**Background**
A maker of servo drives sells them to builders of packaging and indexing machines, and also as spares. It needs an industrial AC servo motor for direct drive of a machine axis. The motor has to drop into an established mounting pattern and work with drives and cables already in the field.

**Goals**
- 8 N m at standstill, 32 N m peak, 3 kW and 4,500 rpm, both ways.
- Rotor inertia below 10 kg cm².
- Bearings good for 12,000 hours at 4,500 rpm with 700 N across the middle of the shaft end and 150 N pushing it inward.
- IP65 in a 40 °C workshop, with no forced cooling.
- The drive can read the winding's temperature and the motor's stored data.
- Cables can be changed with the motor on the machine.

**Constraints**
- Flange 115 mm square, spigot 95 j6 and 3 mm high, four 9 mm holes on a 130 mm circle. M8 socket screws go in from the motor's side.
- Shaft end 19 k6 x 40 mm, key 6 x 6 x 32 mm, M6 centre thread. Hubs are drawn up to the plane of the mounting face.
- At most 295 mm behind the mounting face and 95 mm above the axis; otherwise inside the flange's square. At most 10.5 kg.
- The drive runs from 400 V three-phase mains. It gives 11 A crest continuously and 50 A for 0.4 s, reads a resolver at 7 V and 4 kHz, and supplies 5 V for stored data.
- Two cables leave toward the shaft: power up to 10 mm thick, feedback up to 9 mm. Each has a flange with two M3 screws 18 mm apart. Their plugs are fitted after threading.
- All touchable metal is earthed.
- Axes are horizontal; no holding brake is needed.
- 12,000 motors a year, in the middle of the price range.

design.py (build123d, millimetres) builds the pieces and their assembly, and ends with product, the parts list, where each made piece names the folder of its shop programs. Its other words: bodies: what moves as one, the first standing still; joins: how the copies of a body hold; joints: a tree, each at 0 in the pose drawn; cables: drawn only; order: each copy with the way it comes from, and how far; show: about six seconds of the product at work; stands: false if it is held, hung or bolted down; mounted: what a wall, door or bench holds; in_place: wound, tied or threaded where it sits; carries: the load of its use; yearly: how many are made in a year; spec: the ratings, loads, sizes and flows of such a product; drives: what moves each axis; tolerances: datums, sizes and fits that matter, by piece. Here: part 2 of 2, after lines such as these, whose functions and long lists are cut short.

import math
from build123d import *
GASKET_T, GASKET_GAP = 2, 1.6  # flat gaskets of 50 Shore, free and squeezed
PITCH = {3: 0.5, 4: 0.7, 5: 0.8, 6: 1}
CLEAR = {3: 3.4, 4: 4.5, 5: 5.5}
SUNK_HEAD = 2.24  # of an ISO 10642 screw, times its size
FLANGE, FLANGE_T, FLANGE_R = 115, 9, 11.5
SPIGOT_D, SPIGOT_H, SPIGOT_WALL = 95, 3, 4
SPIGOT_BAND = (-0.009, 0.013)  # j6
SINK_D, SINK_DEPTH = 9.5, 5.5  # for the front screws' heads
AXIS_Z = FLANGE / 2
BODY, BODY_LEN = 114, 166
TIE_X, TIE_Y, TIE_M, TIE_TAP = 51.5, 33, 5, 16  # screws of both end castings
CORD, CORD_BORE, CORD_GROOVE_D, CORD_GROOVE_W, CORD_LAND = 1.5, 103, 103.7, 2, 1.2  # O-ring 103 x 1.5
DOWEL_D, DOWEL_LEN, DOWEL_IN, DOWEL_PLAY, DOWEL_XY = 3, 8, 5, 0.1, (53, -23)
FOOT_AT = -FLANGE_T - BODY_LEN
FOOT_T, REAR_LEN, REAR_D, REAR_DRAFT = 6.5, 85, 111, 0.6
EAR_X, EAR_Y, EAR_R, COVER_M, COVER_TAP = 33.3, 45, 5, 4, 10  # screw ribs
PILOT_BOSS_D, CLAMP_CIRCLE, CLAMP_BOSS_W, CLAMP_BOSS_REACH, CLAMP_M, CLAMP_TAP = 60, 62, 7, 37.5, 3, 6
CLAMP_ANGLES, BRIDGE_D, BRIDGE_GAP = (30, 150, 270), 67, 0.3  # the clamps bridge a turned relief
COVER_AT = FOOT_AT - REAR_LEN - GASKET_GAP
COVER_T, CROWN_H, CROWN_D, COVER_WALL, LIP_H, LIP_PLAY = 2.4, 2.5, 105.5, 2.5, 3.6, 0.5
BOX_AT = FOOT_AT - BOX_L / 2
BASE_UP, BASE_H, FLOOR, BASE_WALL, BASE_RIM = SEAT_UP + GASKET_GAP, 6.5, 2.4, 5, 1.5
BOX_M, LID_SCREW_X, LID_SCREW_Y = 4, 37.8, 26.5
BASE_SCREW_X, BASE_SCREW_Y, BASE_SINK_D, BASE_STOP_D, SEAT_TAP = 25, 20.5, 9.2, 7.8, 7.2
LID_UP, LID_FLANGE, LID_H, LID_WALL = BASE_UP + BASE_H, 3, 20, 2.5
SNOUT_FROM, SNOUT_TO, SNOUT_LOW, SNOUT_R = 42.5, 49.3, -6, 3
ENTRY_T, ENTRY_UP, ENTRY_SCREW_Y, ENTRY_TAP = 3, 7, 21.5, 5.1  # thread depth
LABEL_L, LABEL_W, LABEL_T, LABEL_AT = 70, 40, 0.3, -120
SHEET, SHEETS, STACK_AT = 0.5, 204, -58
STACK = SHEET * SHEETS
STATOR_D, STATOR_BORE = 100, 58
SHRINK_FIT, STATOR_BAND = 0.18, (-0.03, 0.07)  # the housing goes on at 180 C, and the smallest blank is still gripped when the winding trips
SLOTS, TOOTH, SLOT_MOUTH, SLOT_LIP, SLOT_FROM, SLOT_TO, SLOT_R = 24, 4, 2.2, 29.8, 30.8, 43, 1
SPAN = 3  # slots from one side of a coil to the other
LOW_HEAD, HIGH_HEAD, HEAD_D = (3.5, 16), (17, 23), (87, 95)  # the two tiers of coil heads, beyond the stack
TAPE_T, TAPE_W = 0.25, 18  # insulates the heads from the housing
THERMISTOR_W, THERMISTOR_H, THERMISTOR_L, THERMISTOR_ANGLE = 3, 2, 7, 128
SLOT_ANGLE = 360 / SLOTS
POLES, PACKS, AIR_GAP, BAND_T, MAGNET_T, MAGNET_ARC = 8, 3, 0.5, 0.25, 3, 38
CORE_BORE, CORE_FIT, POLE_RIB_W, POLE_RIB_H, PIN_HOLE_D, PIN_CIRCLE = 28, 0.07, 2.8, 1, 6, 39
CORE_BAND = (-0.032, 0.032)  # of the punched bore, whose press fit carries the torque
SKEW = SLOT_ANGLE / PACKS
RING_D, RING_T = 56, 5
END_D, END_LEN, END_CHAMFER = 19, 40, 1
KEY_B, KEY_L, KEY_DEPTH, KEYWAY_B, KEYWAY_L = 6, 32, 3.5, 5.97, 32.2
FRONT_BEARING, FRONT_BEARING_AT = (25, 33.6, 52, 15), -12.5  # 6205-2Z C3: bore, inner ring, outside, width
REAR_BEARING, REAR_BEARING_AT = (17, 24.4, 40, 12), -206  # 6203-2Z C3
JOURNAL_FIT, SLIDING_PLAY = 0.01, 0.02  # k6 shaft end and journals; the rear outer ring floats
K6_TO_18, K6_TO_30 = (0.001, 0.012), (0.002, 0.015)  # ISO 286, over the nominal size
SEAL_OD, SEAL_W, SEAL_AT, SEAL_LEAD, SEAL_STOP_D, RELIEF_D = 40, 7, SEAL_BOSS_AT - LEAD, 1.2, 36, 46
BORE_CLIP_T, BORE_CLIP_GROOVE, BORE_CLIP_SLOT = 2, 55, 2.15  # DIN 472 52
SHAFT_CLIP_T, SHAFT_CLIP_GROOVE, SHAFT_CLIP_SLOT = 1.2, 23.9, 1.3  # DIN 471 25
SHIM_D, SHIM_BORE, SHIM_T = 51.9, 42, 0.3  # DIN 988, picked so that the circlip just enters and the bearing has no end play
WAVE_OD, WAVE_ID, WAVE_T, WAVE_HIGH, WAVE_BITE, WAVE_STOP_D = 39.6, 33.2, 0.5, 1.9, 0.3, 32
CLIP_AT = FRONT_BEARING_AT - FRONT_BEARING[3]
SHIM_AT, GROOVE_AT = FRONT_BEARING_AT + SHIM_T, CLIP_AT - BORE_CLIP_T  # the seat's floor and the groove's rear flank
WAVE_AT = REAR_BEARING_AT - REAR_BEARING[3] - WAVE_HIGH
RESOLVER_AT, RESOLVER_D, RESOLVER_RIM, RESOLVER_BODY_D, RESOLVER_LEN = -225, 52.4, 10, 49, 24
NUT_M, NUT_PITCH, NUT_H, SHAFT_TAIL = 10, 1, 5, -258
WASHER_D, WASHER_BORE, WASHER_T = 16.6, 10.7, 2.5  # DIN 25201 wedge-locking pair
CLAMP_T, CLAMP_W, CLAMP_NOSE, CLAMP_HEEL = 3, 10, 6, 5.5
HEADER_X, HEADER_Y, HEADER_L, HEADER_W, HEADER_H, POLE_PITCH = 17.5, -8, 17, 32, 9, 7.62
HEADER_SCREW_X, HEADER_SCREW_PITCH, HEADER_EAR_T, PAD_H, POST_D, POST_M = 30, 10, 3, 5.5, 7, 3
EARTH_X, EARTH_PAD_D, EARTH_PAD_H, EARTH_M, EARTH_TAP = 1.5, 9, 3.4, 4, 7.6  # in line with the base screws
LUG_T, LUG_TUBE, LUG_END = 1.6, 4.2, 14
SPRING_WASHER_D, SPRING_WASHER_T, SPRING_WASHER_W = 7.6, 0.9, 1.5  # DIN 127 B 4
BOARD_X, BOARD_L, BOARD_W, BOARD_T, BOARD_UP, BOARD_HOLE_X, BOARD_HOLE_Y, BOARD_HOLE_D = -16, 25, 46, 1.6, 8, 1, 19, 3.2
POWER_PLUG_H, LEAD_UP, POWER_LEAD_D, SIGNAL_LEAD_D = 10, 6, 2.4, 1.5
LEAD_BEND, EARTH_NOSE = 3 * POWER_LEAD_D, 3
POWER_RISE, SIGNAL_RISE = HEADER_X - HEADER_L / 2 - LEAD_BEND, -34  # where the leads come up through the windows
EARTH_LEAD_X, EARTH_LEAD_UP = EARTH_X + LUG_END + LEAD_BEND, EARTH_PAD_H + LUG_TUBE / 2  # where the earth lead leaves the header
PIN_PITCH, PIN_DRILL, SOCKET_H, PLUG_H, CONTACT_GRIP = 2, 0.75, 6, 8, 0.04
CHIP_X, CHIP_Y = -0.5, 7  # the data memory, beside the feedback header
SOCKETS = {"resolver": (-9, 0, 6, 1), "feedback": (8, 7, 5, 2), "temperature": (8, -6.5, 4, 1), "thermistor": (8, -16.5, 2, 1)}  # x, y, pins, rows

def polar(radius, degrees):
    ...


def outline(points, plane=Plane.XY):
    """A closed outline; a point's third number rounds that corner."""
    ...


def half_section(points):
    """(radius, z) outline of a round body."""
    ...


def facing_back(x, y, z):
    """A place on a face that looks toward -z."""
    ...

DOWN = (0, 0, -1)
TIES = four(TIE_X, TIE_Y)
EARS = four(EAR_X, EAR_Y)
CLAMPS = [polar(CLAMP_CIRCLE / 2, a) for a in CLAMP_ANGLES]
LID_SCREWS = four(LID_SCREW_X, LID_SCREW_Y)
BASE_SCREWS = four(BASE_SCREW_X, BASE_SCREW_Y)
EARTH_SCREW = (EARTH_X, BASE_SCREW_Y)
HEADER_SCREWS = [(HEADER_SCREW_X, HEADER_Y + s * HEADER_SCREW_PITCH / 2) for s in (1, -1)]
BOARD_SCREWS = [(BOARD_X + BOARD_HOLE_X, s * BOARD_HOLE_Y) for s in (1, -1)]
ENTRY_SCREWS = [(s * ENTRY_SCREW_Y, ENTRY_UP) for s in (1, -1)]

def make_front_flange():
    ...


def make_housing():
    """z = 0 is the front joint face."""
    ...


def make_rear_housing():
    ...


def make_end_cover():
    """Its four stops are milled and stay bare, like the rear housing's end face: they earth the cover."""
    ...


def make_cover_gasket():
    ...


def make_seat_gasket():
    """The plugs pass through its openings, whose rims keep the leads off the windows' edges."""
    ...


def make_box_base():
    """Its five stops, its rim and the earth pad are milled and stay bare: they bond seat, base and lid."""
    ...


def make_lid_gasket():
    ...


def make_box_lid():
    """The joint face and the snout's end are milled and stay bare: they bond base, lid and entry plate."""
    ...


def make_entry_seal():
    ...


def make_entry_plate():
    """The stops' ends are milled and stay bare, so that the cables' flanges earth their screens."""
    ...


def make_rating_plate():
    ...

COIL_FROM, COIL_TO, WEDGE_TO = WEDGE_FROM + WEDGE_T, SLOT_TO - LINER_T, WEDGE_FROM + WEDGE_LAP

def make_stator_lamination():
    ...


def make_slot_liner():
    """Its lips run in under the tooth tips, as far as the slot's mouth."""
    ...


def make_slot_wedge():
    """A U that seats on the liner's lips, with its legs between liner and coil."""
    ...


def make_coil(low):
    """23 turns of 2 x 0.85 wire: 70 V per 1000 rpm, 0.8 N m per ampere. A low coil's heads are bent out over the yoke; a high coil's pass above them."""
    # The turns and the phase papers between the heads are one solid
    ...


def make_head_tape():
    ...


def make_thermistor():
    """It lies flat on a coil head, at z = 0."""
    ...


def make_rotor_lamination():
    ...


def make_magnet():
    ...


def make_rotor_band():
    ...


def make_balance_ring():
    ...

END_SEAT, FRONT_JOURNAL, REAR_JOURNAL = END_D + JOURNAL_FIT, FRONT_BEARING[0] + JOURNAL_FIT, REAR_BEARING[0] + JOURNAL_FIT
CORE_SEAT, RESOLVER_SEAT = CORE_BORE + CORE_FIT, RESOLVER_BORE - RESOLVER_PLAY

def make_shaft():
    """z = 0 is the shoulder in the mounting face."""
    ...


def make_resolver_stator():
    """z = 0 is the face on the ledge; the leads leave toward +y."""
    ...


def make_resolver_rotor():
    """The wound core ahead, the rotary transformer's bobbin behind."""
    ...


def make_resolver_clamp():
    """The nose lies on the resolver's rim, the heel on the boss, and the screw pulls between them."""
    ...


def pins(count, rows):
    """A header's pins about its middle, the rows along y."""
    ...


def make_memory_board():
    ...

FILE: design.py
def make_memory_chip():
    """SO-8, with its legs toward +x and -x; z = 0 is the board's top."""
    leg = [(3, 0), (3, 0.2), (2.4, 0.2), (2.4, 0.9), (1.8, 0.9), (1.8, 0.7), (2.2, 0.7), (2.2, 0)]
    with BuildPart() as chip:
        with Locations((0, 0, 0.15)):
            Box(3.9, 4.9, 1.5, align=(Align.CENTER, Align.CENTER, Align.MIN))
        for y in (-1.905, -0.635, 0.635, 1.905):
            for way in (1, -1):
                extrude(outline([(way * x, z) for x, z in leg], Plane.XZ.offset(y)), 0.2, both=True)
    return chip.part


def make_signal_header(name):
    """Shrouded header, 2 mm pitch, with a key slot; z = 0 is the board's top."""
    count, rows = SOCKETS[name][2:]
    wide, long = 4 + rows / 2, (count + 1) * PIN_PITCH - 0.1
    with BuildPart() as header:
        Box(wide, long, SOCKET_H, align=(Align.CENTER, Align.CENTER, Align.MIN))
        with BuildSketch(Plane.XY.offset(SOCKET_H)):
            Rectangle(wide - 1, long - 1)
            Rectangle(wide, 1.4, align=(Align.MIN, Align.CENTER))
        extrude(amount=1.5 - SOCKET_H, mode=Mode.SUBTRACT)
        with BuildSketch(Plane.XY.offset(-3.4)):
            with Locations(*pins(count, rows)):
                Rectangle(0.5, 0.5)
        extrude(amount=8.6)
    return header.part


def make_signal_plug(name):
    count, rows = SOCKETS[name][2:]
    wide, long = 2.9 + rows / 2, (count + 1) * PIN_PITCH - 1.2
    with BuildPart() as plug:
        with BuildSketch(Plane.XY.offset(1.5)):
            Rectangle(wide, long)
            Rectangle(wide / 2 + 0.5, 1.3, align=(Align.MIN, Align.CENTER))  # key
        extrude(amount=PLUG_H - 1.5)
        with Locations((0, 0, PLUG_H)):
            Box(wide + 1, long + 1, 1, align=(Align.CENTER, Align.CENTER, Align.MAX))
        with BuildSketch(Plane.XY.offset(1.5)):
            with Locations(*pins(count, rows)):
                Rectangle(0.5 - CONTACT_GRIP, 0.5)
        extrude(amount=4, mode=Mode.SUBTRACT)
    return plug.part


PHASES = 3
ROW, WINDING_Y = HEADER_L / 4, -POLE_PITCH / 2  # from the header's middle to each of its rows, and to the middle of the phase poles


def poles(count):
    """The poles of one row, about its middle."""
    return [(k - (count - 1) / 2) * POLE_PITCH for k in range(count)]


def plug_width(count):
    return HEADER_W - (PHASES + 1 - count) * POLE_PITCH


def power_mouth(count, play=0):
    """The keyed outline of a row whose plug takes its leads from -x."""
    side, end = 3 - play, plug_width(count) / 2 - 1.2 - play
    return outline([(side, end), (2 - side, end), (-side, end - 2), (-side, -end), (side, -end)])


def make_power_header():
    """The front row takes the drive's plug, with its leads toward the entry. Its phases are linked to the rear row, which takes the winding's plug;
    its earth pole has a fixed lead. z = 0 is the base's floor."""
    with BuildPart() as header:
        Box(HEADER_L, HEADER_W, HEADER_H, align=(Align.CENTER, Align.CENTER, Align.MIN))
        with BuildSketch(Plane.XY.offset(PAD_H - FLOOR)):
            RectangleRounded(2 * (HEADER_SCREW_X - HEADER_X) + POST_D, HEADER_SCREW_PITCH + POST_D, POST_D / 2)
            split(bisect_by=Plane.YZ)
            with Locations(*[(x - HEADER_X, y - HEADER_Y) for x, y in HEADER_SCREWS]):
                Circle(CLEAR[POST_M] / 2, mode=Mode.SUBTRACT)
        extrude(amount=HEADER_EAR_T)
        with BuildSketch(Plane.XZ.offset(-HEADER_W / 2)):  # grips the earth lead
            with Locations((EARTH_LEAD_X - HEADER_X, EARTH_LEAD_UP - FLOOR)):
                Circle(POWER_LEAD_D / 2 + 1)
                Circle(POWER_LEAD_D / 2, mode=Mode.SUBTRACT)
        extrude(amount=-EARTH_NOSE)
        for row, count in ((Location((ROW, 0, 0), (0, 0, 180)), PHASES + 1), (Pos(-ROW, WINDING_Y), PHASES)):
            extrude(row * Pos(0, 0, HEADER_H) * power_mouth(count), HEADER_H - 2, dir=DOWN, mode=Mode.SUBTRACT)
            with Locations(*[row * Pos(0, y, 2) for y in poles(count)]):
                Box(2.5, 1, HEADER_H - 3, align=(Align.CENTER, Align.CENTER, Align.MIN))
    return header.part


def make_winding_plug(count=PHASES):
    """Its leads enter from -x. z = 0 is the header's top."""
    with BuildPart() as plug:
        extrude(power_mouth(count, 0.05), HEADER_H - 2.2, dir=DOWN)
        Box(2 * ROW, plug_width(count), POWER_PLUG_H, align=(Align.CENTER, Align.CENTER, Align.MIN))
        chamfer(plug.edges().group_by(Axis.Z)[-1], 0.8)
        with Locations(*[(0, y, 0) for y in poles(count)]):
            Box(2.5, 1 - CONTACT_GRIP, HEADER_H, align=(Align.CENTER, Align.CENTER, Align.MAX), mode=Mode.SUBTRACT)
        with Locations(*[Location((-ROW, y, LEAD_UP), (0, 90, 0)) for y in poles(count)]):
            Cylinder(1.6, 3, mode=Mode.SUBTRACT)
    return plug.part


# ======================================================================== Standard parts


def ball_track(bearing, play):
    bore, _, outside, width = bearing
    with BuildPart() as track:
        with Locations((0, 0, width / 2)):
            Torus((outside + bore) / 4, 0.145 * (outside - bore) - play)
    return track.part


def make_bearing_inner(bearing):
    bore, ring, _, width = bearing
    with BuildPart() as inner:
        revolve(half_section([(bore / 2, 0, 0.6), (ring / 2, 0), (ring / 2, width), (bore / 2, width, 0.6)]), Axis.Z)
        add(ball_track(bearing, 0), mode=Mode.SUBTRACT)
    return inner.part


def make_bearing_outer(bearing):
    # Balls, cage and shields are one solid with the outer ring
    bore, ring, outside, width = bearing
    inner, race = ring / 2 + 0.05, outside / 2 - 0.15 * (outside - bore)
    with BuildPart() as outer:
        revolve(half_section([(inner, 0.3), (race, 0.3), (race, 0), (outside / 2, 0, 0.6), (outside / 2, width, 0.6), (race, width), (race, width - 0.3), (inner, width - 0.3)]), Axis.Z)
        add(ball_track(bearing, 0.02))
    return outer.part


def make_shaft_seal():
    r, h, w = FRONT_BEARING[0] / 2, (SEAL_OD - FRONT_BEARING[0]) / 2, SEAL_W
    ring = [(0.93, 0), (1, 0.1), (1, 0.9), (0.93, 1), (0.76, 1), (0.72, 0.95), (0.72, 0.28)]
    lip = [(0.3, 0.28), (0.25, 0.42), (0.3, 0.56), (0.3, 0.76), (0.36, 0.8), (0.36, 0.88), (0.3, 0.95), (0.23, 0.95), (0, 0.72), (0.205, 0.28), (0.22, 0)]
    with BuildPart() as seal:
        with BuildSketch(Plane.XZ):
            add(outline([(r + a * h, b * w) for a, b in ring] + [(r + a * w, b * w) for a, b in lip]))
            with Locations((r + 0.34 * w, 0.66 * w)):
                Circle(0.07 * w)  # garter spring
        revolve(axis=Axis.Z)
    return seal.part


def make_bore_circlip():
    lug, back, hole, gap = 6.7, 4.7, 2.5, 7.6
    outer = BORE_CLIP_GROOVE / 2
    reach, across = outer - lug + hole, gap / 2 + hole
    turn = math.asin(across / reach)
    with BuildPart() as ring:
        with BuildSketch() as flat:
            Circle(outer + back)
            with Locations((0, -0.2 * back)):
                Circle(outer - 0.8 * back, mode=Mode.SUBTRACT)
            with Locations(Rot(0, 0, math.degrees(turn)) * Pos(-gap / 4, -outer)):
                Rectangle(2 * hole + gap / 2, 2 * lug)
            mirror(about=Plane.YZ)
            Circle(outer, mode=Mode.INTERSECT)
            Rectangle(gap, 2 * outer, align=(Align.CENTER, Align.MAX), mode=Mode.SUBTRACT)
            fillet(flat.vertices(), 0.2 * back)
            with Locations(*[(side * across, -reach * math.cos(turn)) for side in (-1, 1)]):
                Circle(hole / 2, mode=Mode.SUBTRACT)
        extrude(amount=BORE_CLIP_T)
    return ring.part


def make_shaft_circlip():
    lug, back, hole, gap = 4.4, 3, 2, 4.2
    inner, across = SHAFT_CLIP_GROOVE / 2, gap / 2 + lug / 2
    with BuildPart() as ring:
        with BuildSketch() as flat:
            with Locations((0, 0.2 * back)):
                Circle(inner + 0.8 * back)
            with Locations((-across, -0.6 * inner), (across, -0.6 * inner)):
                Rectangle(lug, inner + lug, align=(Align.CENTER, Align.MAX))
            Circle(inner + lug, mode=Mode.INTERSECT)
            Circle(inner, mode=Mode.SUBTRACT)
            Rectangle(gap, inner + 2 * lug, align=(Align.CENTER, Align.MAX), mode=Mode.SUBTRACT)
            fillet(flat.vertices(), 0.15 * back)
            down = math.sqrt((inner + lug - hole) ** 2 - across**2)
            with Locations((-across, -down), (across, -down)):
                Circle(hole / 2, mode=Mode.SUBTRACT)
        extrude(amount=SHAFT_CLIP_T)
    return ring.part


def make_wave_washer():
    """Three waves, 3 high when free and 70 N at 1.9; drawn a little into the ring that it presses."""
    wave = (WAVE_HIGH + WAVE_BITE - WAVE_T) / 2
    rims = [Edge.make_spline([(*polar(d / 2, a), wave + polar(wave, 3 * a)[0]) for a in range(0, 360, 10)], periodic=True) for d in (WAVE_ID, WAVE_OD)]
    with BuildPart() as washer:
        extrude(Face.make_surface_from_curves(*rims), amount=WAVE_T, dir=(0, 0, 1))
    return washer.part


def make_key():
    with BuildPart() as key:
        with BuildSketch():
            SlotOverall(KEY_L, KEY_B)
        extrude(amount=KEY_B)
        ends = key.faces().sort_by(Axis.Z)
        chamfer(ends[0].edges() + ends[-1].edges(), 0.3)
    return key.part


def make_o_ring():
    with BuildPart() as ring:
        Torus((CORD_BORE + CORD) / 2, CORD / 2)
    return ring.part


def make_dowel(d, length):
    with BuildPart() as dowel:
        Cylinder(d / 2, length, align=(Align.CENTER, Align.CENTER, Align.MIN))
        chamfer(dowel.edges().filter_by(GeomType.CIRCLE), 0.1 * d)
    return dowel.part


def make_shim():
    with BuildPart() as shim:
        Cylinder(SHIM_D / 2, SHIM_T, align=(Align.CENTER, Align.CENTER, Align.MIN))
        Hole(SHIM_BORE / 2)
    return shim.part


def make_wedge_washers():
    # The two halves and their cams are one ring
    with BuildPart() as washer:
        Cylinder(WASHER_D / 2, WASHER_T, align=(Align.CENTER, Align.CENTER, Align.MIN))
        Hole(WASHER_BORE / 2)
    return washer.part


def make_spring_washer():
    """Pressed flat; it is 1.8 high when free."""
    with BuildPart() as washer:
        Cylinder(SPRING_WASHER_D / 2, SPRING_WASHER_T, align=(Align.CENTER, Align.CENTER, Align.MIN))
        Hole(SPRING_WASHER_D / 2 - SPRING_WASHER_W)
        with Locations(Location((SPRING_WASHER_D / 2, 0, SPRING_WASHER_T / 2), (30, 0, 0))):  # the slanting split
            Box(SPRING_WASHER_D / 2, 0.3, 4 * SPRING_WASHER_T, mode=Mode.SUBTRACT)
    return washer.part


def make_nut():
    with BuildPart() as nut:
        with BuildSketch():
            RegularPolygon(8, 6, major_radius=False)
        extrude(amount=NUT_H)
        revolve(half_section([(NUT_M / 2, 0), (8, 0), (9.5, 1.2), (9.5, NUT_H - 1.2), (8, NUT_H), (NUT_M / 2, NUT_H)]), Axis.Z, mode=Mode.INTERSECT)
    return nut.part


def make_earth_lug():
    """The palm lies on z = 0, the lead leaves along +x."""
    palm, barrel = 8, 7
    with BuildPart() as lug:
        with BuildSketch():
            Circle(palm / 2)
            with Locations((palm / 4, 0)):
                Rectangle(palm / 2 + 0.2, palm)
            Circle(EARTH_M / 2 + 0.15, mode=Mode.SUBTRACT)
        extrude(amount=LUG_T)
        with BuildSketch(Plane.YZ.offset(palm / 2)):
            with Locations((0, LUG_T / 2)):
                RectangleRounded(palm, LUG_T, 0.2 * LUG_T)
        with BuildSketch(Plane.YZ.offset(LUG_END - barrel)):
            with Locations((0, LUG_TUBE / 2)):
                RectangleRounded(LUG_TUBE, LUG_TUBE, LUG_TUBE / 2 - 0.02)
        loft()
        with BuildSketch(Plane.YZ.offset(LUG_END - barrel)):
            with Locations((0, LUG_TUBE / 2)):
                Circle(LUG_TUBE / 2)
                Circle(LUG_TUBE / 2 - LUG_T / 2, mode=Mode.SUBTRACT)
        extrude(amount=barrel)
    return lug.part


def make_pan_screw(size, length):
    """ISO 7045."""
    head, high = {3: (5.6, 2.4), 4: (8, 3.1), 5: (9.5, 3.7)}[size]
    with BuildPart() as screw:
        revolve(half_section([(0, -length), (0.38 * size, -length), (size / 2, 0.12 * size - length), (size / 2, 0), (head / 2, 0),
                              (head / 2, 0.9 * high, 0.48 * high), (0.15 * head, high), (0, high)]), Axis.Z)
        with BuildSketch(Plane.XY.offset(high)):
            Rectangle(size, 0.22 * size)
            Rectangle(0.22 * size, size)
        extrude(amount=-0.6 * high, mode=Mode.SUBTRACT)
    return screw.part


def make_countersunk_screw(size, length):
    """ISO 10642; z = 0 is the top of its head."""
    head, key = SUNK_HEAD * size, {4: 2.5}[size]
    with BuildPart() as screw:
        revolve(half_section([(0, -length), (0.4 * size, -length), (size / 2, 0.1 * size - length), (size / 2, (size - head) / 2), (head / 2, 0), (0, 0)]), Axis.Z)
        with BuildSketch():
            RegularPolygon(key / 2, 6, major_radius=False)
        extrude(amount=-0.4 * size, mode=Mode.SUBTRACT)
    return screw.part


def make_cap_screw(size, length, low=False):
    """ISO 4762, or DIN 7984 with its low head."""
    head, key = {4: (7, 2.5 if low else 3), 5: (8.5, 4)}[size]
    high = 0.7 * size if low else size
    with BuildPart() as screw:
        revolve(half_section([(0, -length), (0.38 * size, -length), (size / 2, 0.12 * size - length), (size / 2, 0), (head / 2, 0),
                              (head / 2, high, (0.22 if low else 0.12) * size), (0, high)]), Axis.Z)
        with BuildSketch(Plane.XY.offset(high)):
            RegularPolygon(key / 2, 6, major_radius=False)
        extrude(amount=-0.6 * high, mode=Mode.SUBTRACT)
    return screw.part


# ======================================================================== Places


def on_axis(at, turn=0):
    """The place of a round piece whose z = 0 lies at this station."""
    return Plane((at, 0, AXIS_Z), x_dir=(0, 1, 0), z_dir=(1, 0, 0)).location * Rot(0, 0, turn)


def in_box(x, y, up):
    return Pos(BOX_AT + x, y, AXIS_Z + up)


def on_snout(out):
    return in_box(0, 0, LID_UP) * Plane.YZ.offset(SNOUT_TO + out).location


def on_board(name):
    return in_box(BOARD_X + SOCKETS[name][0], SOCKETS[name][1], BASE_UP + BOARD_UP + BOARD_T)


def coil_angle(k):
    """Coil k lies in slots 2k and 2k + 3; even coils are low, and every third belongs to one phase."""
    return (2 * k + SPAN / 2) * SLOT_ANGLE


def pack_turn(pack):
    return (pack - (PACKS - 1) / 2) * SKEW


COILS, PACK_SHEETS = SLOTS // 2, SHEETS // PACKS
STACK_MIDDLE, STACK_END = STACK_AT - STACK / 2, STACK_AT - STACK
RIM_AT, NUT_AT = RESOLVER_AT - RESOLVER_RIM, RESOLVER_AT - RESOLVER_LEN - WASHER_T
HEAD_R = sum(HEAD_D) / 4

if __name__ == "__main__":
    stator_sheet, rotor_sheet, liner, wedge, magnet = make_stator_lamination(), make_rotor_lamination(), make_slot_liner(), make_slot_wedge(), make_magnet()
    low_coil, high_coil, ring, clamp, o_ring, dowel = make_coil(True), make_coil(False), make_balance_ring(), make_resolver_clamp(), make_o_ring(), make_dowel(DOWEL_D, DOWEL_LEN)
    front_screw, foot_screw, entry_screw = make_cap_screw(TIE_M, 16), make_pan_screw(TIE_M, 20), make_cap_screw(BOX_M, 10)
    cover_screw, base_screw, lid_screw = make_cap_screw(COVER_M, 12, low=True), make_countersunk_screw(BOX_M, 10), make_cap_screw(BOX_M, 8, low=True)
    small_screw, earth_screw, tape = make_pan_screw(POST_M, 8), make_pan_screw(EARTH_M, 14), make_head_tape()
    cord_at, sunk = CORD_LAND + CORD_GROOVE_W / 2, (BASE_SINK_D - SUNK_HEAD * BOX_M) / 2
    assembly = Compound(children=[
        on_axis(-FLANGE_T) * make_housing(),  # Housing-1
        on_axis(0) * make_front_flange(),  # Front flange-1
        on_axis(FOOT_AT) * make_rear_housing(),  # Rear housing-1
        on_axis(COVER_AT) * make_end_cover(),  # End cover-1
        on_axis(COVER_AT) * make_cover_gasket(),  # Cover gasket-1
        *[on_axis(at) * o_ring for at in (cord_at - FLANGE_T, FOOT_AT - cord_at)],  # Housing O-ring
        *[on_axis(at) * Pos(*DOWEL_XY) * dowel for at in (-FLANGE_T - DOWEL_IN, FOOT_AT + DOWEL_IN - DOWEL_LEN)],  # Dowel
        *[on_axis(-SINK_DEPTH) * Pos(x, y) * front_screw for x, y in TIES],  # Front screw
        *[on_axis(FOOT_AT) * facing_back(x, y, -FOOT_T) * foot_screw for x, y in TIES],  # Foot screw
        *[on_axis(COVER_AT) * facing_back(x, y, -COVER_T) * cover_screw for x, y in EARS],  # Cover screw
        Location((LABEL_AT, BODY / 2, AXIS_Z), (-90, 0, 0)) * make_rating_plate(),  # Rating plate-1
        *[on_axis(STACK_AT - (k + 1) * SHEET) * stator_sheet for k in range(SHEETS)],  # Stator lamination
        *[on_axis(STACK_MIDDLE, k * SLOT_ANGLE) * liner for k in range(SLOTS)],  # Slot liner
        *[on_axis(STACK_MIDDLE, k * SLOT_ANGLE) * wedge for k in range(SLOTS)],  # Slot wedge
        *[on_axis(STACK_MIDDLE, coil_angle(k)) * low_coil for k in range(0, COILS, 2)],  # Low coil
        *[on_axis(STACK_MIDDLE, coil_angle(k)) * high_coil for k in range(1, COILS, 2)],  # High coil
        *[on_axis(at) * tape for at in (STACK_AT, STACK_END - TAPE_W)],  # Head tape
        on_axis(STACK_END, THERMISTOR_ANGLE) * facing_back(HEAD_R, 0, -LOW_HEAD[1]) * make_thermistor(),  # Thermistor-1
        on_axis(0) * make_shaft(),  # Shaft-1
        Location((END_LEN / 2, END_D / 2 - KEY_DEPTH, AXIS_Z), (-90, 0, 0)) * make_key(),  # Key-1
        *[on_axis(STACK_AT - (k + 1) * SHEET, pack_turn(k // PACK_SHEETS)) * rotor_sheet for k in range(SHEETS)],  # Rotor lamination
        *[on_axis(STACK_AT - (pack + 0.5) * STACK / PACKS, pack_turn(pack) + k * 360 / POLES) * magnet for pack in range(PACKS) for k in range(POLES)],  # Magnet
        on_axis(STACK_END) * make_rotor_band(),  # Rotor band-1
        *[on_axis(at) * ring for at in (STACK_AT, STACK_END - RING_T)],  # Balance ring
        on_axis(CLIP_AT) * make_bearing_inner(FRONT_BEARING),  # Front bearing inner-1
        on_axis(CLIP_AT) * make_bearing_outer(FRONT_BEARING),  # Front bearing outer-1
        on_axis(WAVE_AT + WAVE_HIGH) * make_bearing_inner(REAR_BEARING),  # Rear bearing inner-1
        on_axis(WAVE_AT + WAVE_HIGH) * make_bearing_outer(REAR_BEARING),  # Rear bearing outer-1
        on_axis(FRONT_BEARING_AT) * make_shim(),  # Bearing shim-1
        on_axis(GROOVE_AT) * make_bore_circlip(),  # Bore circlip-1
        on_axis(FRONT_BEARING_AT) * make_shaft_circlip(),  # Shaft circlip-1
        on_axis(WAVE_AT) * make_wave_washer(),  # Wave washer-1
        on_axis(SEAL_AT - SEAL_W) * make_shaft_seal(),  # Shaft seal-1
        on_axis(RESOLVER_AT) * make_resolver_rotor(),  # Resolver rotor-1
        on_axis(RESOLVER_AT) * make_resolver_stator(),  # Resolver stator-1
        on_axis(NUT_AT) * make_wedge_washers(),  # Resolver washer-1
        on_axis(NUT_AT - NUT_H) * make_nut(),  # Resolver nut-1
        *[on_axis(RIM_AT - CLAMP_T, a) * Pos(CLAMP_CIRCLE / 2, 0) * clamp for a in CLAMP_ANGLES],  # Resolver clamp
        *[on_axis(RIM_AT) * facing_back(x, y, -CLAMP_T) * small_screw for x, y in CLAMPS],  # Clamp screw
        in_box(0, 0, BASE_UP - GASKET_T) * make_seat_gasket(),  # Seat gasket-1
        in_box(0, 0, BASE_UP) * make_box_base(),  # Box base-1
        *[in_box(x, y, BASE_UP + FLOOR - sunk) * base_screw for x, y in BASE_SCREWS],  # Base screw
        in_box(*EARTH_SCREW, BASE_UP + EARTH_PAD_H) * make_earth_lug(),  # Earth lug-1
        in_box(*EARTH_SCREW, BASE_UP + EARTH_PAD_H + LUG_T) * make_spring_washer(),  # Earth washer-1
        in_box(*EARTH_SCREW, BASE_UP + EARTH_PAD_H + LUG_T + SPRING_WASHER_T) * earth_screw,  # Earth screw-1
        in_box(HEADER_X, HEADER_Y, BASE_UP + FLOOR) * make_power_header(),  # Power header-1
        in_box(HEADER_X - ROW, HEADER_Y + WINDING_Y, BASE_UP + FLOOR + HEADER_H) * make_winding_plug(),  # Winding plug-1
        *[in_box(x, y, BASE_UP + PAD_H + HEADER_EAR_T) * small_screw for x, y in HEADER_SCREWS],  # Header screw
        in_box(BOARD_X, 0, BASE_UP + BOARD_UP) * make_memory_board(),  # Memory board-1
        in_box(BOARD_X + CHIP_X, CHIP_Y, BASE_UP + BOARD_UP + BOARD_T) * make_memory_chip(),  # Memory chip-1
        *[in_box(x, y, BASE_UP + BOARD_UP + BOARD_T) * small_screw for x, y in BOARD_SCREWS],  # Board screw
        on_board("feedback") * make_signal_header("feedback"),  # Feedback header-1
        on_board("temperature") * make_signal_header("temperature"),  # Temperature header-1
        on_board("resolver") * make_signal_header("resolver"),  # Resolver header-1
        on_board("thermistor") * make_signal_header("thermistor"),  # Thermistor header-1
        on_board("resolver") * make_signal_plug("resolver"),  # Resolver plug-1
        on_board("thermistor") * make_signal_plug("thermistor"),  # Thermistor plug-1
        in_box(0, 0, LID_UP - GASKET_GAP) * make_lid_gasket(),  # Lid gasket-1
        in_box(0, 0, LID_UP) * make_box_lid(),  # Box lid-1
        *[in_box(x, y, LID_UP + LID_FLANGE) * lid_screw for x, y in LID_SCREWS],  # Lid screw
        on_snout(0) * make_entry_seal(),  # Entry seal-1
        on_snout(ENTRY_T) * make_entry_plate(),  # Entry plate-1
        *[on_snout(2 * ENTRY_T) * Pos(x, y) * entry_screw for x, y in ENTRY_SCREWS],  # Entry screw
    ])


# ======================================================================== Leads


def point(at, y, up, way):
    return ["frame", [at, y, AXIS_Z + up], list(way)]


def coil_end(k, turn):
    """Where a wire leaves the rear head of coil k: station, radius and angle."""
    low = k % 2 == 0
    return STACK_END - (LOW_HEAD if low else HIGH_HEAD)[1], HEAD_R if low else (COIL_FROM + COIL_TO) / 2, coil_angle(k) + turn


def link(first, second, at, leaves=8, enters=-8):
    """A sleeved wire from one coil to another, laid round the heads at this station."""
    (x0, r0, a0), (x1, r1, a1) = coil_end(first, leaves), coil_end(second, enters)
    laid = [(r0 + (r1 - r0) * f, a0 + (a1 - a0) * f) for f in ((0.17, 0.5, 0.83) if a1 - a0 > 40 else (0.5,))]
    return {"d": SIGNAL_LEAD_D, "finish": "#c9a45c plastic", "through": [
        point(x0, *polar(r0, a0), REAR), *[point(at, *polar(r, a), (0, *polar(1, a + 90))) for r, a in laid], point(x1, *polar(r1, a1), FRONT)]}


def into_plug(y):
    """From the power window into the winding plug."""
    rise, top = BOX_AT + POWER_RISE, BASE_UP + FLOOR + HEADER_H + LEAD_UP
    return [point(rise, y, WINDOW_UP, UP), point(rise, y, top - LEAD_BEND, UP), point(rise + LEAD_BEND, y, top, FRONT), point(rise + LEAD_BEND + 1.5, y, top, FRONT)]


def phase_lead(k, y, colour):
    at, radius, angle = coil_end(k, -8)
    plug = into_plug(y)
    return {"d": POWER_LEAD_D, "finish": f"{colour} plastic", "through": [
        point(at, *polar(radius, angle), REAR), point(plug[0][1][0] + LEAD_BEND, y, WINDOW_UP - LEAD_BEND, REAR), *plug]}


def onto_board(name, rise, y, dy=0):
    """Up through a window at this station, and down into a plug on the board."""
    x, top = BOX_AT + BOARD_X + SOCKETS[name][0], BASE_UP + BOARD_UP + BOARD_T + PLUG_H
    to = SOCKETS[name][1] + dy
    return [point(rise, y, WINDOW_UP, UP), point(rise, y, top, UP), point((rise + x) / 2, (y + to) / 2, top + abs(x - rise) / 2, (x - rise, to - y, 0)), point(x, to, top, DOWN)]


FRONT, REAR, UP = (1, 0, 0), (-1, 0, 0), (0, 0, 1)
WINDOW_UP = 48
PHASE_Y = [HEADER_Y + WINDING_Y + y for y in poles(PHASES)]
THERMISTOR_Y = (PHASE_Y[0] + PHASE_Y[1]) / 2
LINKS_AT = STACK_END - HIGH_HEAD[1] - 6

# Supply rails, all from the drive in its cabinet, which is left out:
#   power      3 phases of PWM from a bus of 300 to 700 V, crest 11 A at standstill and 50 A for 0.4 s: power header, winding plug, 1.5 mm2 leads, coils in star
#   earth      power header, its fixed 1.5 mm2 lead, lug on the base's bare pad, a screw of its own into the rear housing;
#              on through screwed bare faces to housing, flange and end cover, and from the base's rim to lid and entry plate
#   resolver   7 V at 4 kHz, 50 mA: feedback header, board, resolver plug, one pair out and the sine and cosine pairs back
#   memory     5 V, 5 mA: feedback header, EEPROM on the board, with clock and data
#   thermistor 5 V, 1 mA: temperature header, board, thermistor plug, one pair; the header's two brake poles are unused
# There is no brake, fan, fuse or stop button: the drive limits the current, brakes the motor and takes its torque away.
# Each thermistor and resolver lead is a twisted pair drawn as one cable
CABLES = [
    phase_lead(4, PHASE_Y[0], "black"), phase_lead(3, PHASE_Y[1], "red"), phase_lead(2, PHASE_Y[2], "blue"),
    *[link(k, k + 3, LINKS_AT - 2 * (k % 3)) for k in range(2, COILS - 1)],  # four coils in series to a phase
    link(11, 12, LINKS_AT - 6, 0, 0), link(12, 13, LINKS_AT - 6, 3, 5),  # star point
    {"d": POWER_LEAD_D, "finish": "#9cc41c plastic", "through": [
        *[point(BOX_AT + EARTH_LEAD_X, y, BASE_UP + EARTH_LEAD_UP, (0, 1, 0)) for y in (HEADER_Y + HEADER_W / 2, BASE_SCREW_Y - LEAD_BEND)],
        point(BOX_AT + EARTH_X + LUG_END, BASE_SCREW_Y, BASE_UP + EARTH_LEAD_UP, REAR)]},
    {"d": SIGNAL_LEAD_D, "finish": "white plastic", "through": [
        point(STACK_END - LOW_HEAD[1] - THERMISTOR_H / 2, *polar(HEAD_R, THERMISTOR_ANGLE - 4), (0, *polar(1, THERMISTOR_ANGLE - 94))),
        *[point(at, *polar(HEAD_R, THERMISTOR_ANGLE - 12), REAR) for at in (STACK_END - HIGH_HEAD[1] - 0.5, LINKS_AT - 6)],
        point(BOX_AT + POWER_RISE + LEAD_BEND, THERMISTOR_Y, WINDOW_UP - LEAD_BEND, REAR), *onto_board("thermistor", BOX_AT + POWER_RISE, THERMISTOR_Y)]},
    *[{"d": SIGNAL_LEAD_D, "finish": f"{colour} plastic", "through": [
        point(RESOLVER_AT - RESOLVER_LEN + 3, y, math.sqrt(RESOLVER_BODY_D**2 / 4 - y * y), UP), *onto_board("resolver", BOX_AT + SIGNAL_RISE, y, y)]}
      for y, colour in ((-2 * PIN_PITCH, "red"), (0, "yellow"), (2 * PIN_PITCH, "blue"))],
]


# ======================================================================== Product


def copies(name, count, first=1):
    return [f"{name}-{k}" for k in range(first, first + count)]


def put(names, way, travel):
    return {"put": [names] if isinstance(names, str) else names, "from": list(way), "travel": travel}


def made(folder, material, finish, **more):
    return {"folder": folder, "material": material, "finish": finish, **more}


def bought(name, material, finish, grams, **more):
    return {"bought": name, "material": material, "finish": finish, "grams": grams, **more}


def low_head(length):
    return bought(f"low head socket cap screw DIN 7984 M4x{length}", "steel", "blackened steel", 1.6,
                  threads=[{"male": True, "d": BOX_M, "pitch": PITCH[BOX_M], "from": [0, 0, 0], "to": [0, 0, -length]}])


def fit(d, z, band):
    """The band of a round face, named by a point on its skin."""
    return {"at": [-d / 2, 0, z], "size": band}


def k6(d, z, limits):
    return fit(d, z, [round(limit - JOURNAL_FIT, 3) for limit in limits])


def coil_name(k):
    return f"{'High' if k % 2 else 'Low'} coil-{k // 2 + 1}"


PAINT, CASTING, SHEET_STEEL, RUBBER = "#3f3f42 paint", "aluminium A380", "electrical steel M400-50A", "rubber NBR"
WIRE = "enamelled copper winding wire 2 x 0.85 mm, grade 2, class F, 23 turns"
RESOLVER = "brushless resolver size 21, 52.4 x 24, bore 12, 7 V 4 kHz"
STATOR_SHEETS, ROTOR_SHEETS, MAGNETS = copies("Stator lamination", SHEETS), copies("Rotor lamination", SHEETS), copies("Magnet", POLES * PACKS)
SIGNAL_HEADERS = [f"{name.capitalize()} header-1" for name in SOCKETS]

product = {
    "name": "AC servo motor, 115 flange, 8 N m",
    "yearly": 12000,
    "pieces": {
        "Housing": made("housing", "aluminium 6063-T6", PAINT),
        "Front flange": made("front_flange", CASTING, PAINT),
        "Rear housing": made("rear_housing", CASTING, PAINT),
        "End cover": made("end_cover", CASTING, PAINT),
        "Box base": made("box_base", CASTING, PAINT),
        "Box lid": made("box_lid", CASTING, PAINT),
        "Entry plate": made("entry_plate", CASTING, PAINT),
        "Entry seal": made("entry_seal", RUBBER, "black rubber"),
        "Cover gasket": made("cover_gasket", RUBBER, "black rubber"),
        "Seat gasket": made("seat_gasket", RUBBER, "black rubber"),
        "Lid gasket": made("lid_gasket", RUBBER, "black rubber"),
        "Rating plate": made("rating_plate", "PET", "#b4b6b8 plastic"),
        "Shaft": made("shaft", "steel C45", "bright steel"),
        "Stator lamination": made("stator_lamination", SHEET_STEEL, "steel"),
        "Rotor lamination": made("rotor_lamination", SHEET_STEEL, "steel"),
        "Balance ring": made("balance_ring", "brass C360", "brass"),
        "Resolver clamp": made("resolver_clamp", "steel DC01", "zinc steel"),
        "Memory board": made("memory_board", "FR4", "green"),
        "Low coil": bought(WIRE, "copper", "copper", 81),
        "High coil": bought(WIRE + ", long heads", "copper", "copper", 78),
        "Slot liner": bought("formed slot liner, aramid paper 0.25 x 108", "aramid paper", "#e8dcb8 plastic", 0.8),
        "Slot wedge": bought("formed U slot wedge, aramid paper 0.4 x 108", "aramid paper", "#e8dcb8 plastic", 0.4),
        "Head tape": bought("aramid insulating tape 0.25 x 18, class F", "aramid paper", "#e8dcb8 plastic", 1.2),
        "Thermistor": bought("NTC thermistor 2 x 3 x 7, sleeved, 155 C", "epoxy", "white plastic", 0.3),
        "Magnet": bought("NdFeB arc magnet N38SH, R28.25 x 3 x 33.7, 38 degrees, nickel plated", "neodymium", "nickel", 13.5),
        "Rotor band": bought("glass-fibre banding tape 0.25, epoxy impregnated", "glass fibre tape", "#d8d2a0 plastic", 8.5),
        "Front bearing inner": {"bought": "BEARING 6205", "grams": 40},
        "Front bearing outer": {"bought": "BEARING 6205", "grams": 88},
        "Rear bearing inner": {"bought": "BEARING 6203", "grams": 20},
        "Rear bearing outer": {"bought": "BEARING 6203", "grams": 45},
        "Bearing shim": bought("shim ring 42 x 52 x 0.3, steel, DIN 988", "steel", "bright steel", 1.7),
        "Bore circlip": bought("bore circlip DIN 472 52 x 2, groove 55 x 2.15", "spring steel", "blackened spring steel", 8.2, flexible=True),
        "Shaft circlip": bought("shaft circlip DIN 471 25 x 1.2, groove 23.9 x 1.3", "spring steel", "blackened spring steel", 1.9, flexible=True),
        "Wave washer": bought("wave spring washer for bearing 6203, 39.6 x 33.2 x 0.5, 70 N", "spring steel", "bright steel", 1.4, flexible=True),
        "Shaft seal": bought("rotary shaft seal 25 x 40 x 7, type A, fkm", "rubber FKM", "black rubber", 12),
        "Key": bought("parallel key DIN6885 A 6 x 6 x 32, steel C45", "steel C45", "bright steel", 8.7),
        "Housing O-ring": {"bought": "ORING 103x1.5", "material": "rubber FKM"},
        "Dowel": {"bought": "ISO2338 3x8"},
        "Resolver stator": bought(RESOLVER, "steel and copper", "#55603f paint", 150),
        "Resolver rotor": bought(RESOLVER, "steel and copper", "copper", 70),
        "Resolver washer": bought("wedge-locking washer pair DIN 25201 M10, 10.7 x 16.6 x 2.5", "steel", "zinc steel", 2.2),
        "Resolver nut": {"bought": "ISO4035 M10x1"},
        "Earth lug": bought("bare ring terminal 2.5 mm2, M4", "copper, tinned", "tin", 1.2),
        "Earth washer": bought("spring lock washer M4, DIN 127 B, 4.1 x 7.6 x 0.9", "zinc steel", "zinc steel", 0.2),
        "Power header": bought("power connector header, 4 + 3 poles, 7.62 pitch, 1000 V 41 A, with flange and earth lead", "PA66 V0", "green plastic", 14),
        "Winding plug": bought("power connector plug, 3 poles, 7.62 pitch, keyed, 1000 V 41 A", "PA66 V0", "green plastic", 9),
        "Feedback header": bought("shrouded connector header JST B10B-PHDSS, 250 V 3 A", "PA66 V0", "white plastic", 0.5),
        "Temperature header": bought("shrouded connector header JST B4B-PH-K, 100 V 2 A", "PA66 V0", "white plastic", 0.2),
        "Resolver header": bought("shrouded connector header JST B6B-PH-K, 100 V 2 A", "PA66 V0", "white plastic", 0.3),
        "Thermistor header": bought("shrouded connector header JST B2B-PH-K, 100 V 2 A", "PA66 V0", "white plastic", 0.1),
        "Resolver plug": bought("keyed connector plug JST PHR-6, 100 V 2 A", "PA66 V0", "white plastic", 0.3),
        "Thermistor plug": bought("keyed connector plug JST PHR-2, 100 V 2 A", "PA66 V0", "white plastic", 0.1),
        "Memory chip": bought("serial EEPROM 24C02, 5 V, SO-8", "epoxy", "black plastic", 0.1),
        # All screws but the earth screw go in with thread locker, which is not listed among the joins
        "Front screw": {"bought": "ISO4762 M5x16", "finish": "blackened steel"},
        "Foot screw": {"bought": "ISO7045 M5x20", "finish": "blackened steel"},
        "Entry screw": {"bought": "ISO4762 M4x10", "finish": "blackened steel"},
        "Cover screw": low_head(12),
        "Lid screw": low_head(8),
        "Base screw": {"bought": "ISO10642 M4x10"},
        "Earth screw": {"bought": "ISO7045 M4x14"},
        "Clamp screw": {"bought": "ISO7045 M3x8"},
        "Header screw": {"bought": "ISO7045 M3x8"},
        "Board screw": {"bought": "ISO7045 M3x8"},
    },
    "bodies": {
        "frame": ["Housing-1"],
        "rotor": ["Shaft-1", "Key-1", *ROTOR_SHEETS, *MAGNETS, "Rotor band-1", *copies("Balance ring", 2), "Front bearing inner-1", "Rear bearing inner-1",
                  "Shaft circlip-1", "Resolver rotor-1", "Resolver washer-1", "Resolver nut-1"],
    },
    "joins": [
        *[[sheet, "Housing-1", "press"] for sheet in STATOR_SHEETS],  # shrunk in as one bonded stack
        *[[a, b, "glue"] for a, b in zip(STATOR_SHEETS, STATOR_SHEETS[1:])],  # the sheet's own bonding varnish
        *[[liner, STATOR_SHEETS[0], "glue"] for liner in copies("Slot liner", SLOTS)],  # varnish bonds liners, wedges and coils to every sheet
        *[[coil_name(k), f"Slot {part}-{slot % SLOTS + 1}", "glue"] for k in range(COILS) for slot in (2 * k, 2 * k + SPAN) for part in ("liner", "wedge")],
        ["Thermistor-1", coil_name(4), "glue"],
        *[[tape, coil_name(k), "glue"] for tape in copies("Head tape", 2) for k in range(0, COILS, 2)],
        *[[part, "Shaft-1", "press"] for part in (*ROTOR_SHEETS, *copies("Balance ring", 2), "Front bearing inner-1", "Rear bearing inner-1", "Key-1")],
        *[[magnet, ROTOR_SHEETS[k // POLES * PACK_SHEETS + PACK_SHEETS // 2], "glue"] for k, magnet in enumerate(MAGNETS)],  # to all sheets of its pack
        *[["Rotor band-1", magnet, "glue"] for magnet in MAGNETS],
        ["Shaft seal-1", "Front flange-1", "press"],  # its rubber rim is 0.2 larger than drawn
        *[[dowel, "Housing-1", "press"] for dowel in copies("Dowel", 2)],
        ["Rating plate-1", "Housing-1", "glue"],
        *[[header, "Memory board-1", "solder"] for header in SIGNAL_HEADERS],
        ["Memory chip-1", "Memory board-1", "solder"],
        # The plugs hold by their contact springs and pull off by hand
        ["Winding plug-1", "Power header-1", "press"],
        ["Resolver plug-1", "Resolver header-1", "press"],
        ["Thermistor plug-1", "Thermistor header-1", "press"],
    ],
    "tolerances": {
        "Housing": {"features": [fit(STATOR_D, STACK_MIDDLE + FLANGE_T, "JS7")]},
        "Stator lamination": {"features": [fit(STATOR_D + SHRINK_FIT, SHEET / 2, STATOR_BAND)]},
        "Rotor lamination": {"features": [fit(CORE_BORE, SHEET / 2, CORE_BAND)]},
        "Balance ring": {"features": [fit(CORE_BORE, RING_T / 2, "H7")]},
        "Shaft": {"features": [k6(END_SEAT, END_LEN / 2, K6_TO_30), k6(FRONT_JOURNAL, CLIP_AT + FRONT_BEARING[3] / 2, K6_TO_30),
                               k6(REAR_JOURNAL, REAR_BEARING_AT - REAR_BEARING[3] / 2, K6_TO_18), fit(CORE_SEAT, STACK_MIDDLE, "h6")]},
        "Front flange": {"features": [fit(SPIGOT_D, SPIGOT_H / 2, SPIGOT_BAND)]},
    },
    "joints": [{"name": "shaft", "type": "hinge", "on": "frame", "moves": "rotor", "at": [0, 0, AXIS_Z], "axis": [1, 0, 0]}],
    # All twelve coils drive all the magnets; one of each is named
    "drives": [{"joint": "shaft", "by": ["Low coil-1", "Magnet-1"], "rated": 8, "peak": 32, "speed": 27000, "brake": False}],
    "cables": CABLES,
    "order": [
        put("Housing-1", UP, 0),
        {"group": "stator", "steps": [
            *[put(sheet, REAR, 5) for sheet in STATOR_SHEETS],
            put(copies("Slot liner", SLOTS), REAR, 115),
            put(copies("Slot wedge", SLOTS), REAR, 115),  # the inserter draws each wedge in with its coil, in one stroke
            *[{"put": copies(tier, COILS // 2), "in_place": "wound"} for tier in ("Low coil", "High coil")],
            put("Thermistor-1", REAR, 15),
            {"put": copies("Head tape", 2), "in_place": "wound"}]},
        put("@stator", REAR, 170),
        put("Dowel-1", FRONT, 15), put("Dowel-2", REAR, 15), put("Housing O-ring-1", FRONT, 10), put("Housing O-ring-2", REAR, 10),
        # The stator's two plugs are led out through the power window as the rear housing goes on.
        {"group": "rear end", "steps": [put("Rear housing-1", UP, 0), put("Wave washer-1", FRONT, 50)]},
        put("@rear end", REAR, 90),
        put(copies("Foot screw", 4), REAR, 100),
        {"group": "rotor", "steps": [
            put("Shaft-1", UP, 0),
            put("Balance ring-1", REAR, 230),
            *[put(sheet, REAR, 230) for sheet in ROTOR_SHEETS],  # stacked on pins and pressed on as three packs
            put("Balance ring-2", REAR, 130),
            *[put(magnet, (0, *polar(1, pack_turn(k // POLES) + k * 360 / POLES)), 15) for k, magnet in enumerate(MAGNETS)],
            {"put": ["Rotor band-1"], "in_place": "wound"},
            put(["Rear bearing inner-1", "Rear bearing outer-1"], REAR, 60)]},
        {"group": "front end", "steps": [
            put("Front flange-1", UP, 0),
            put("Bearing shim-1", REAR, 25),
            put(["Front bearing inner-1", "Front bearing outer-1"], REAR, 25),
            put("Bore circlip-1", REAR, 10),
            put("@rotor", REAR, 75),
            put("Shaft circlip-1", FRONT, 55), put("Shaft seal-1", FRONT, 55), put("Key-1", (0, 1, 0), 10)]},
        # The motor stands on its rear face. The rotor is lowered between its two centres, the lower on a mandrel that slides in the bearing wall's bore,
        # so that the magnets can't pull it against the teeth.
        put("@front end", FRONT, 270),
        put(copies("Front screw", 4), FRONT, 30),
        put("Resolver rotor-1", REAR, 40), put("Resolver washer-1", REAR, 15), put("Resolver nut-1", REAR, 15), put("Resolver stator-1", REAR, 40),
        put(copies("Resolver clamp", 3), REAR, 30), put(copies("Clamp screw", 3), REAR, 35),
        put("Seat gasket-1", UP, 10), put("Box base-1", UP, 15), put(copies("Base screw", 4), UP, 20),  # gasket and base go over the plugs
        put("Power header-1", UP, 15), put(copies("Header screw", 2), UP, 20),
        put("Earth lug-1", UP, 15), put("Earth washer-1", UP, 15), put("Earth screw-1", UP, 25),
        {"group": "board", "steps": [put("Memory board-1", UP, 0), put(["Memory chip-1", *SIGNAL_HEADERS], UP, 10)]},
        put("@board", UP, 15), put(copies("Board screw", 2), UP, 20),
        put(["Winding plug-1", "Resolver plug-1", "Thermistor plug-1"], UP, 15),
        put("Cover gasket-1", REAR, 10), put("End cover-1", REAR, 15), put(copies("Cover screw", 4), REAR, 20),
        put("Lid gasket-1", UP, 25), put("Box lid-1", UP, 30), put(copies("Lid screw", 4), UP, 30),
        put("Entry seal-1", FRONT, 10), put("Entry plate-1", FRONT, 10), put(copies("Entry screw", 2), FRONT, 20),
        put("Rating plate-1", (0, 1, 0), 10),
    ],
    "show": [{"move": {"shaft": 90}, "seconds": 0.7}, {"move": {"shaft": 180}, "seconds": 0.7}, {"move": {"shaft": 1260}, "seconds": 2.6, "steady": True},
             {"move": {"shaft": 0}, "seconds": 2}],
    "stands": False,
    "mounted": ["Front flange-1"],
    "carries": [{"on": ["Shaft-1"], "newtons": 700}],
    "spec": {
        "grams": 9500,
        "size": [307, FLANGE, 143.5], "volts": 400, "watts": 3000, "ip": 65,
        "mates": [["Front flange-1", "PCD 130"], ["Shaft-1", "M6"]],
        "loads": [{"joint": "shaft", "newton_metres": 32}, {"on": "Shaft-1", "newtons": 700, "way": [0, 0, -1], "at": [END_LEN / 2, 0, AXIS_Z]},
                  {"on": "Shaft-1", "newtons": 150, "way": [-1, 0, 0], "at": [END_LEN, 0, AXIS_Z]}],
    },
}
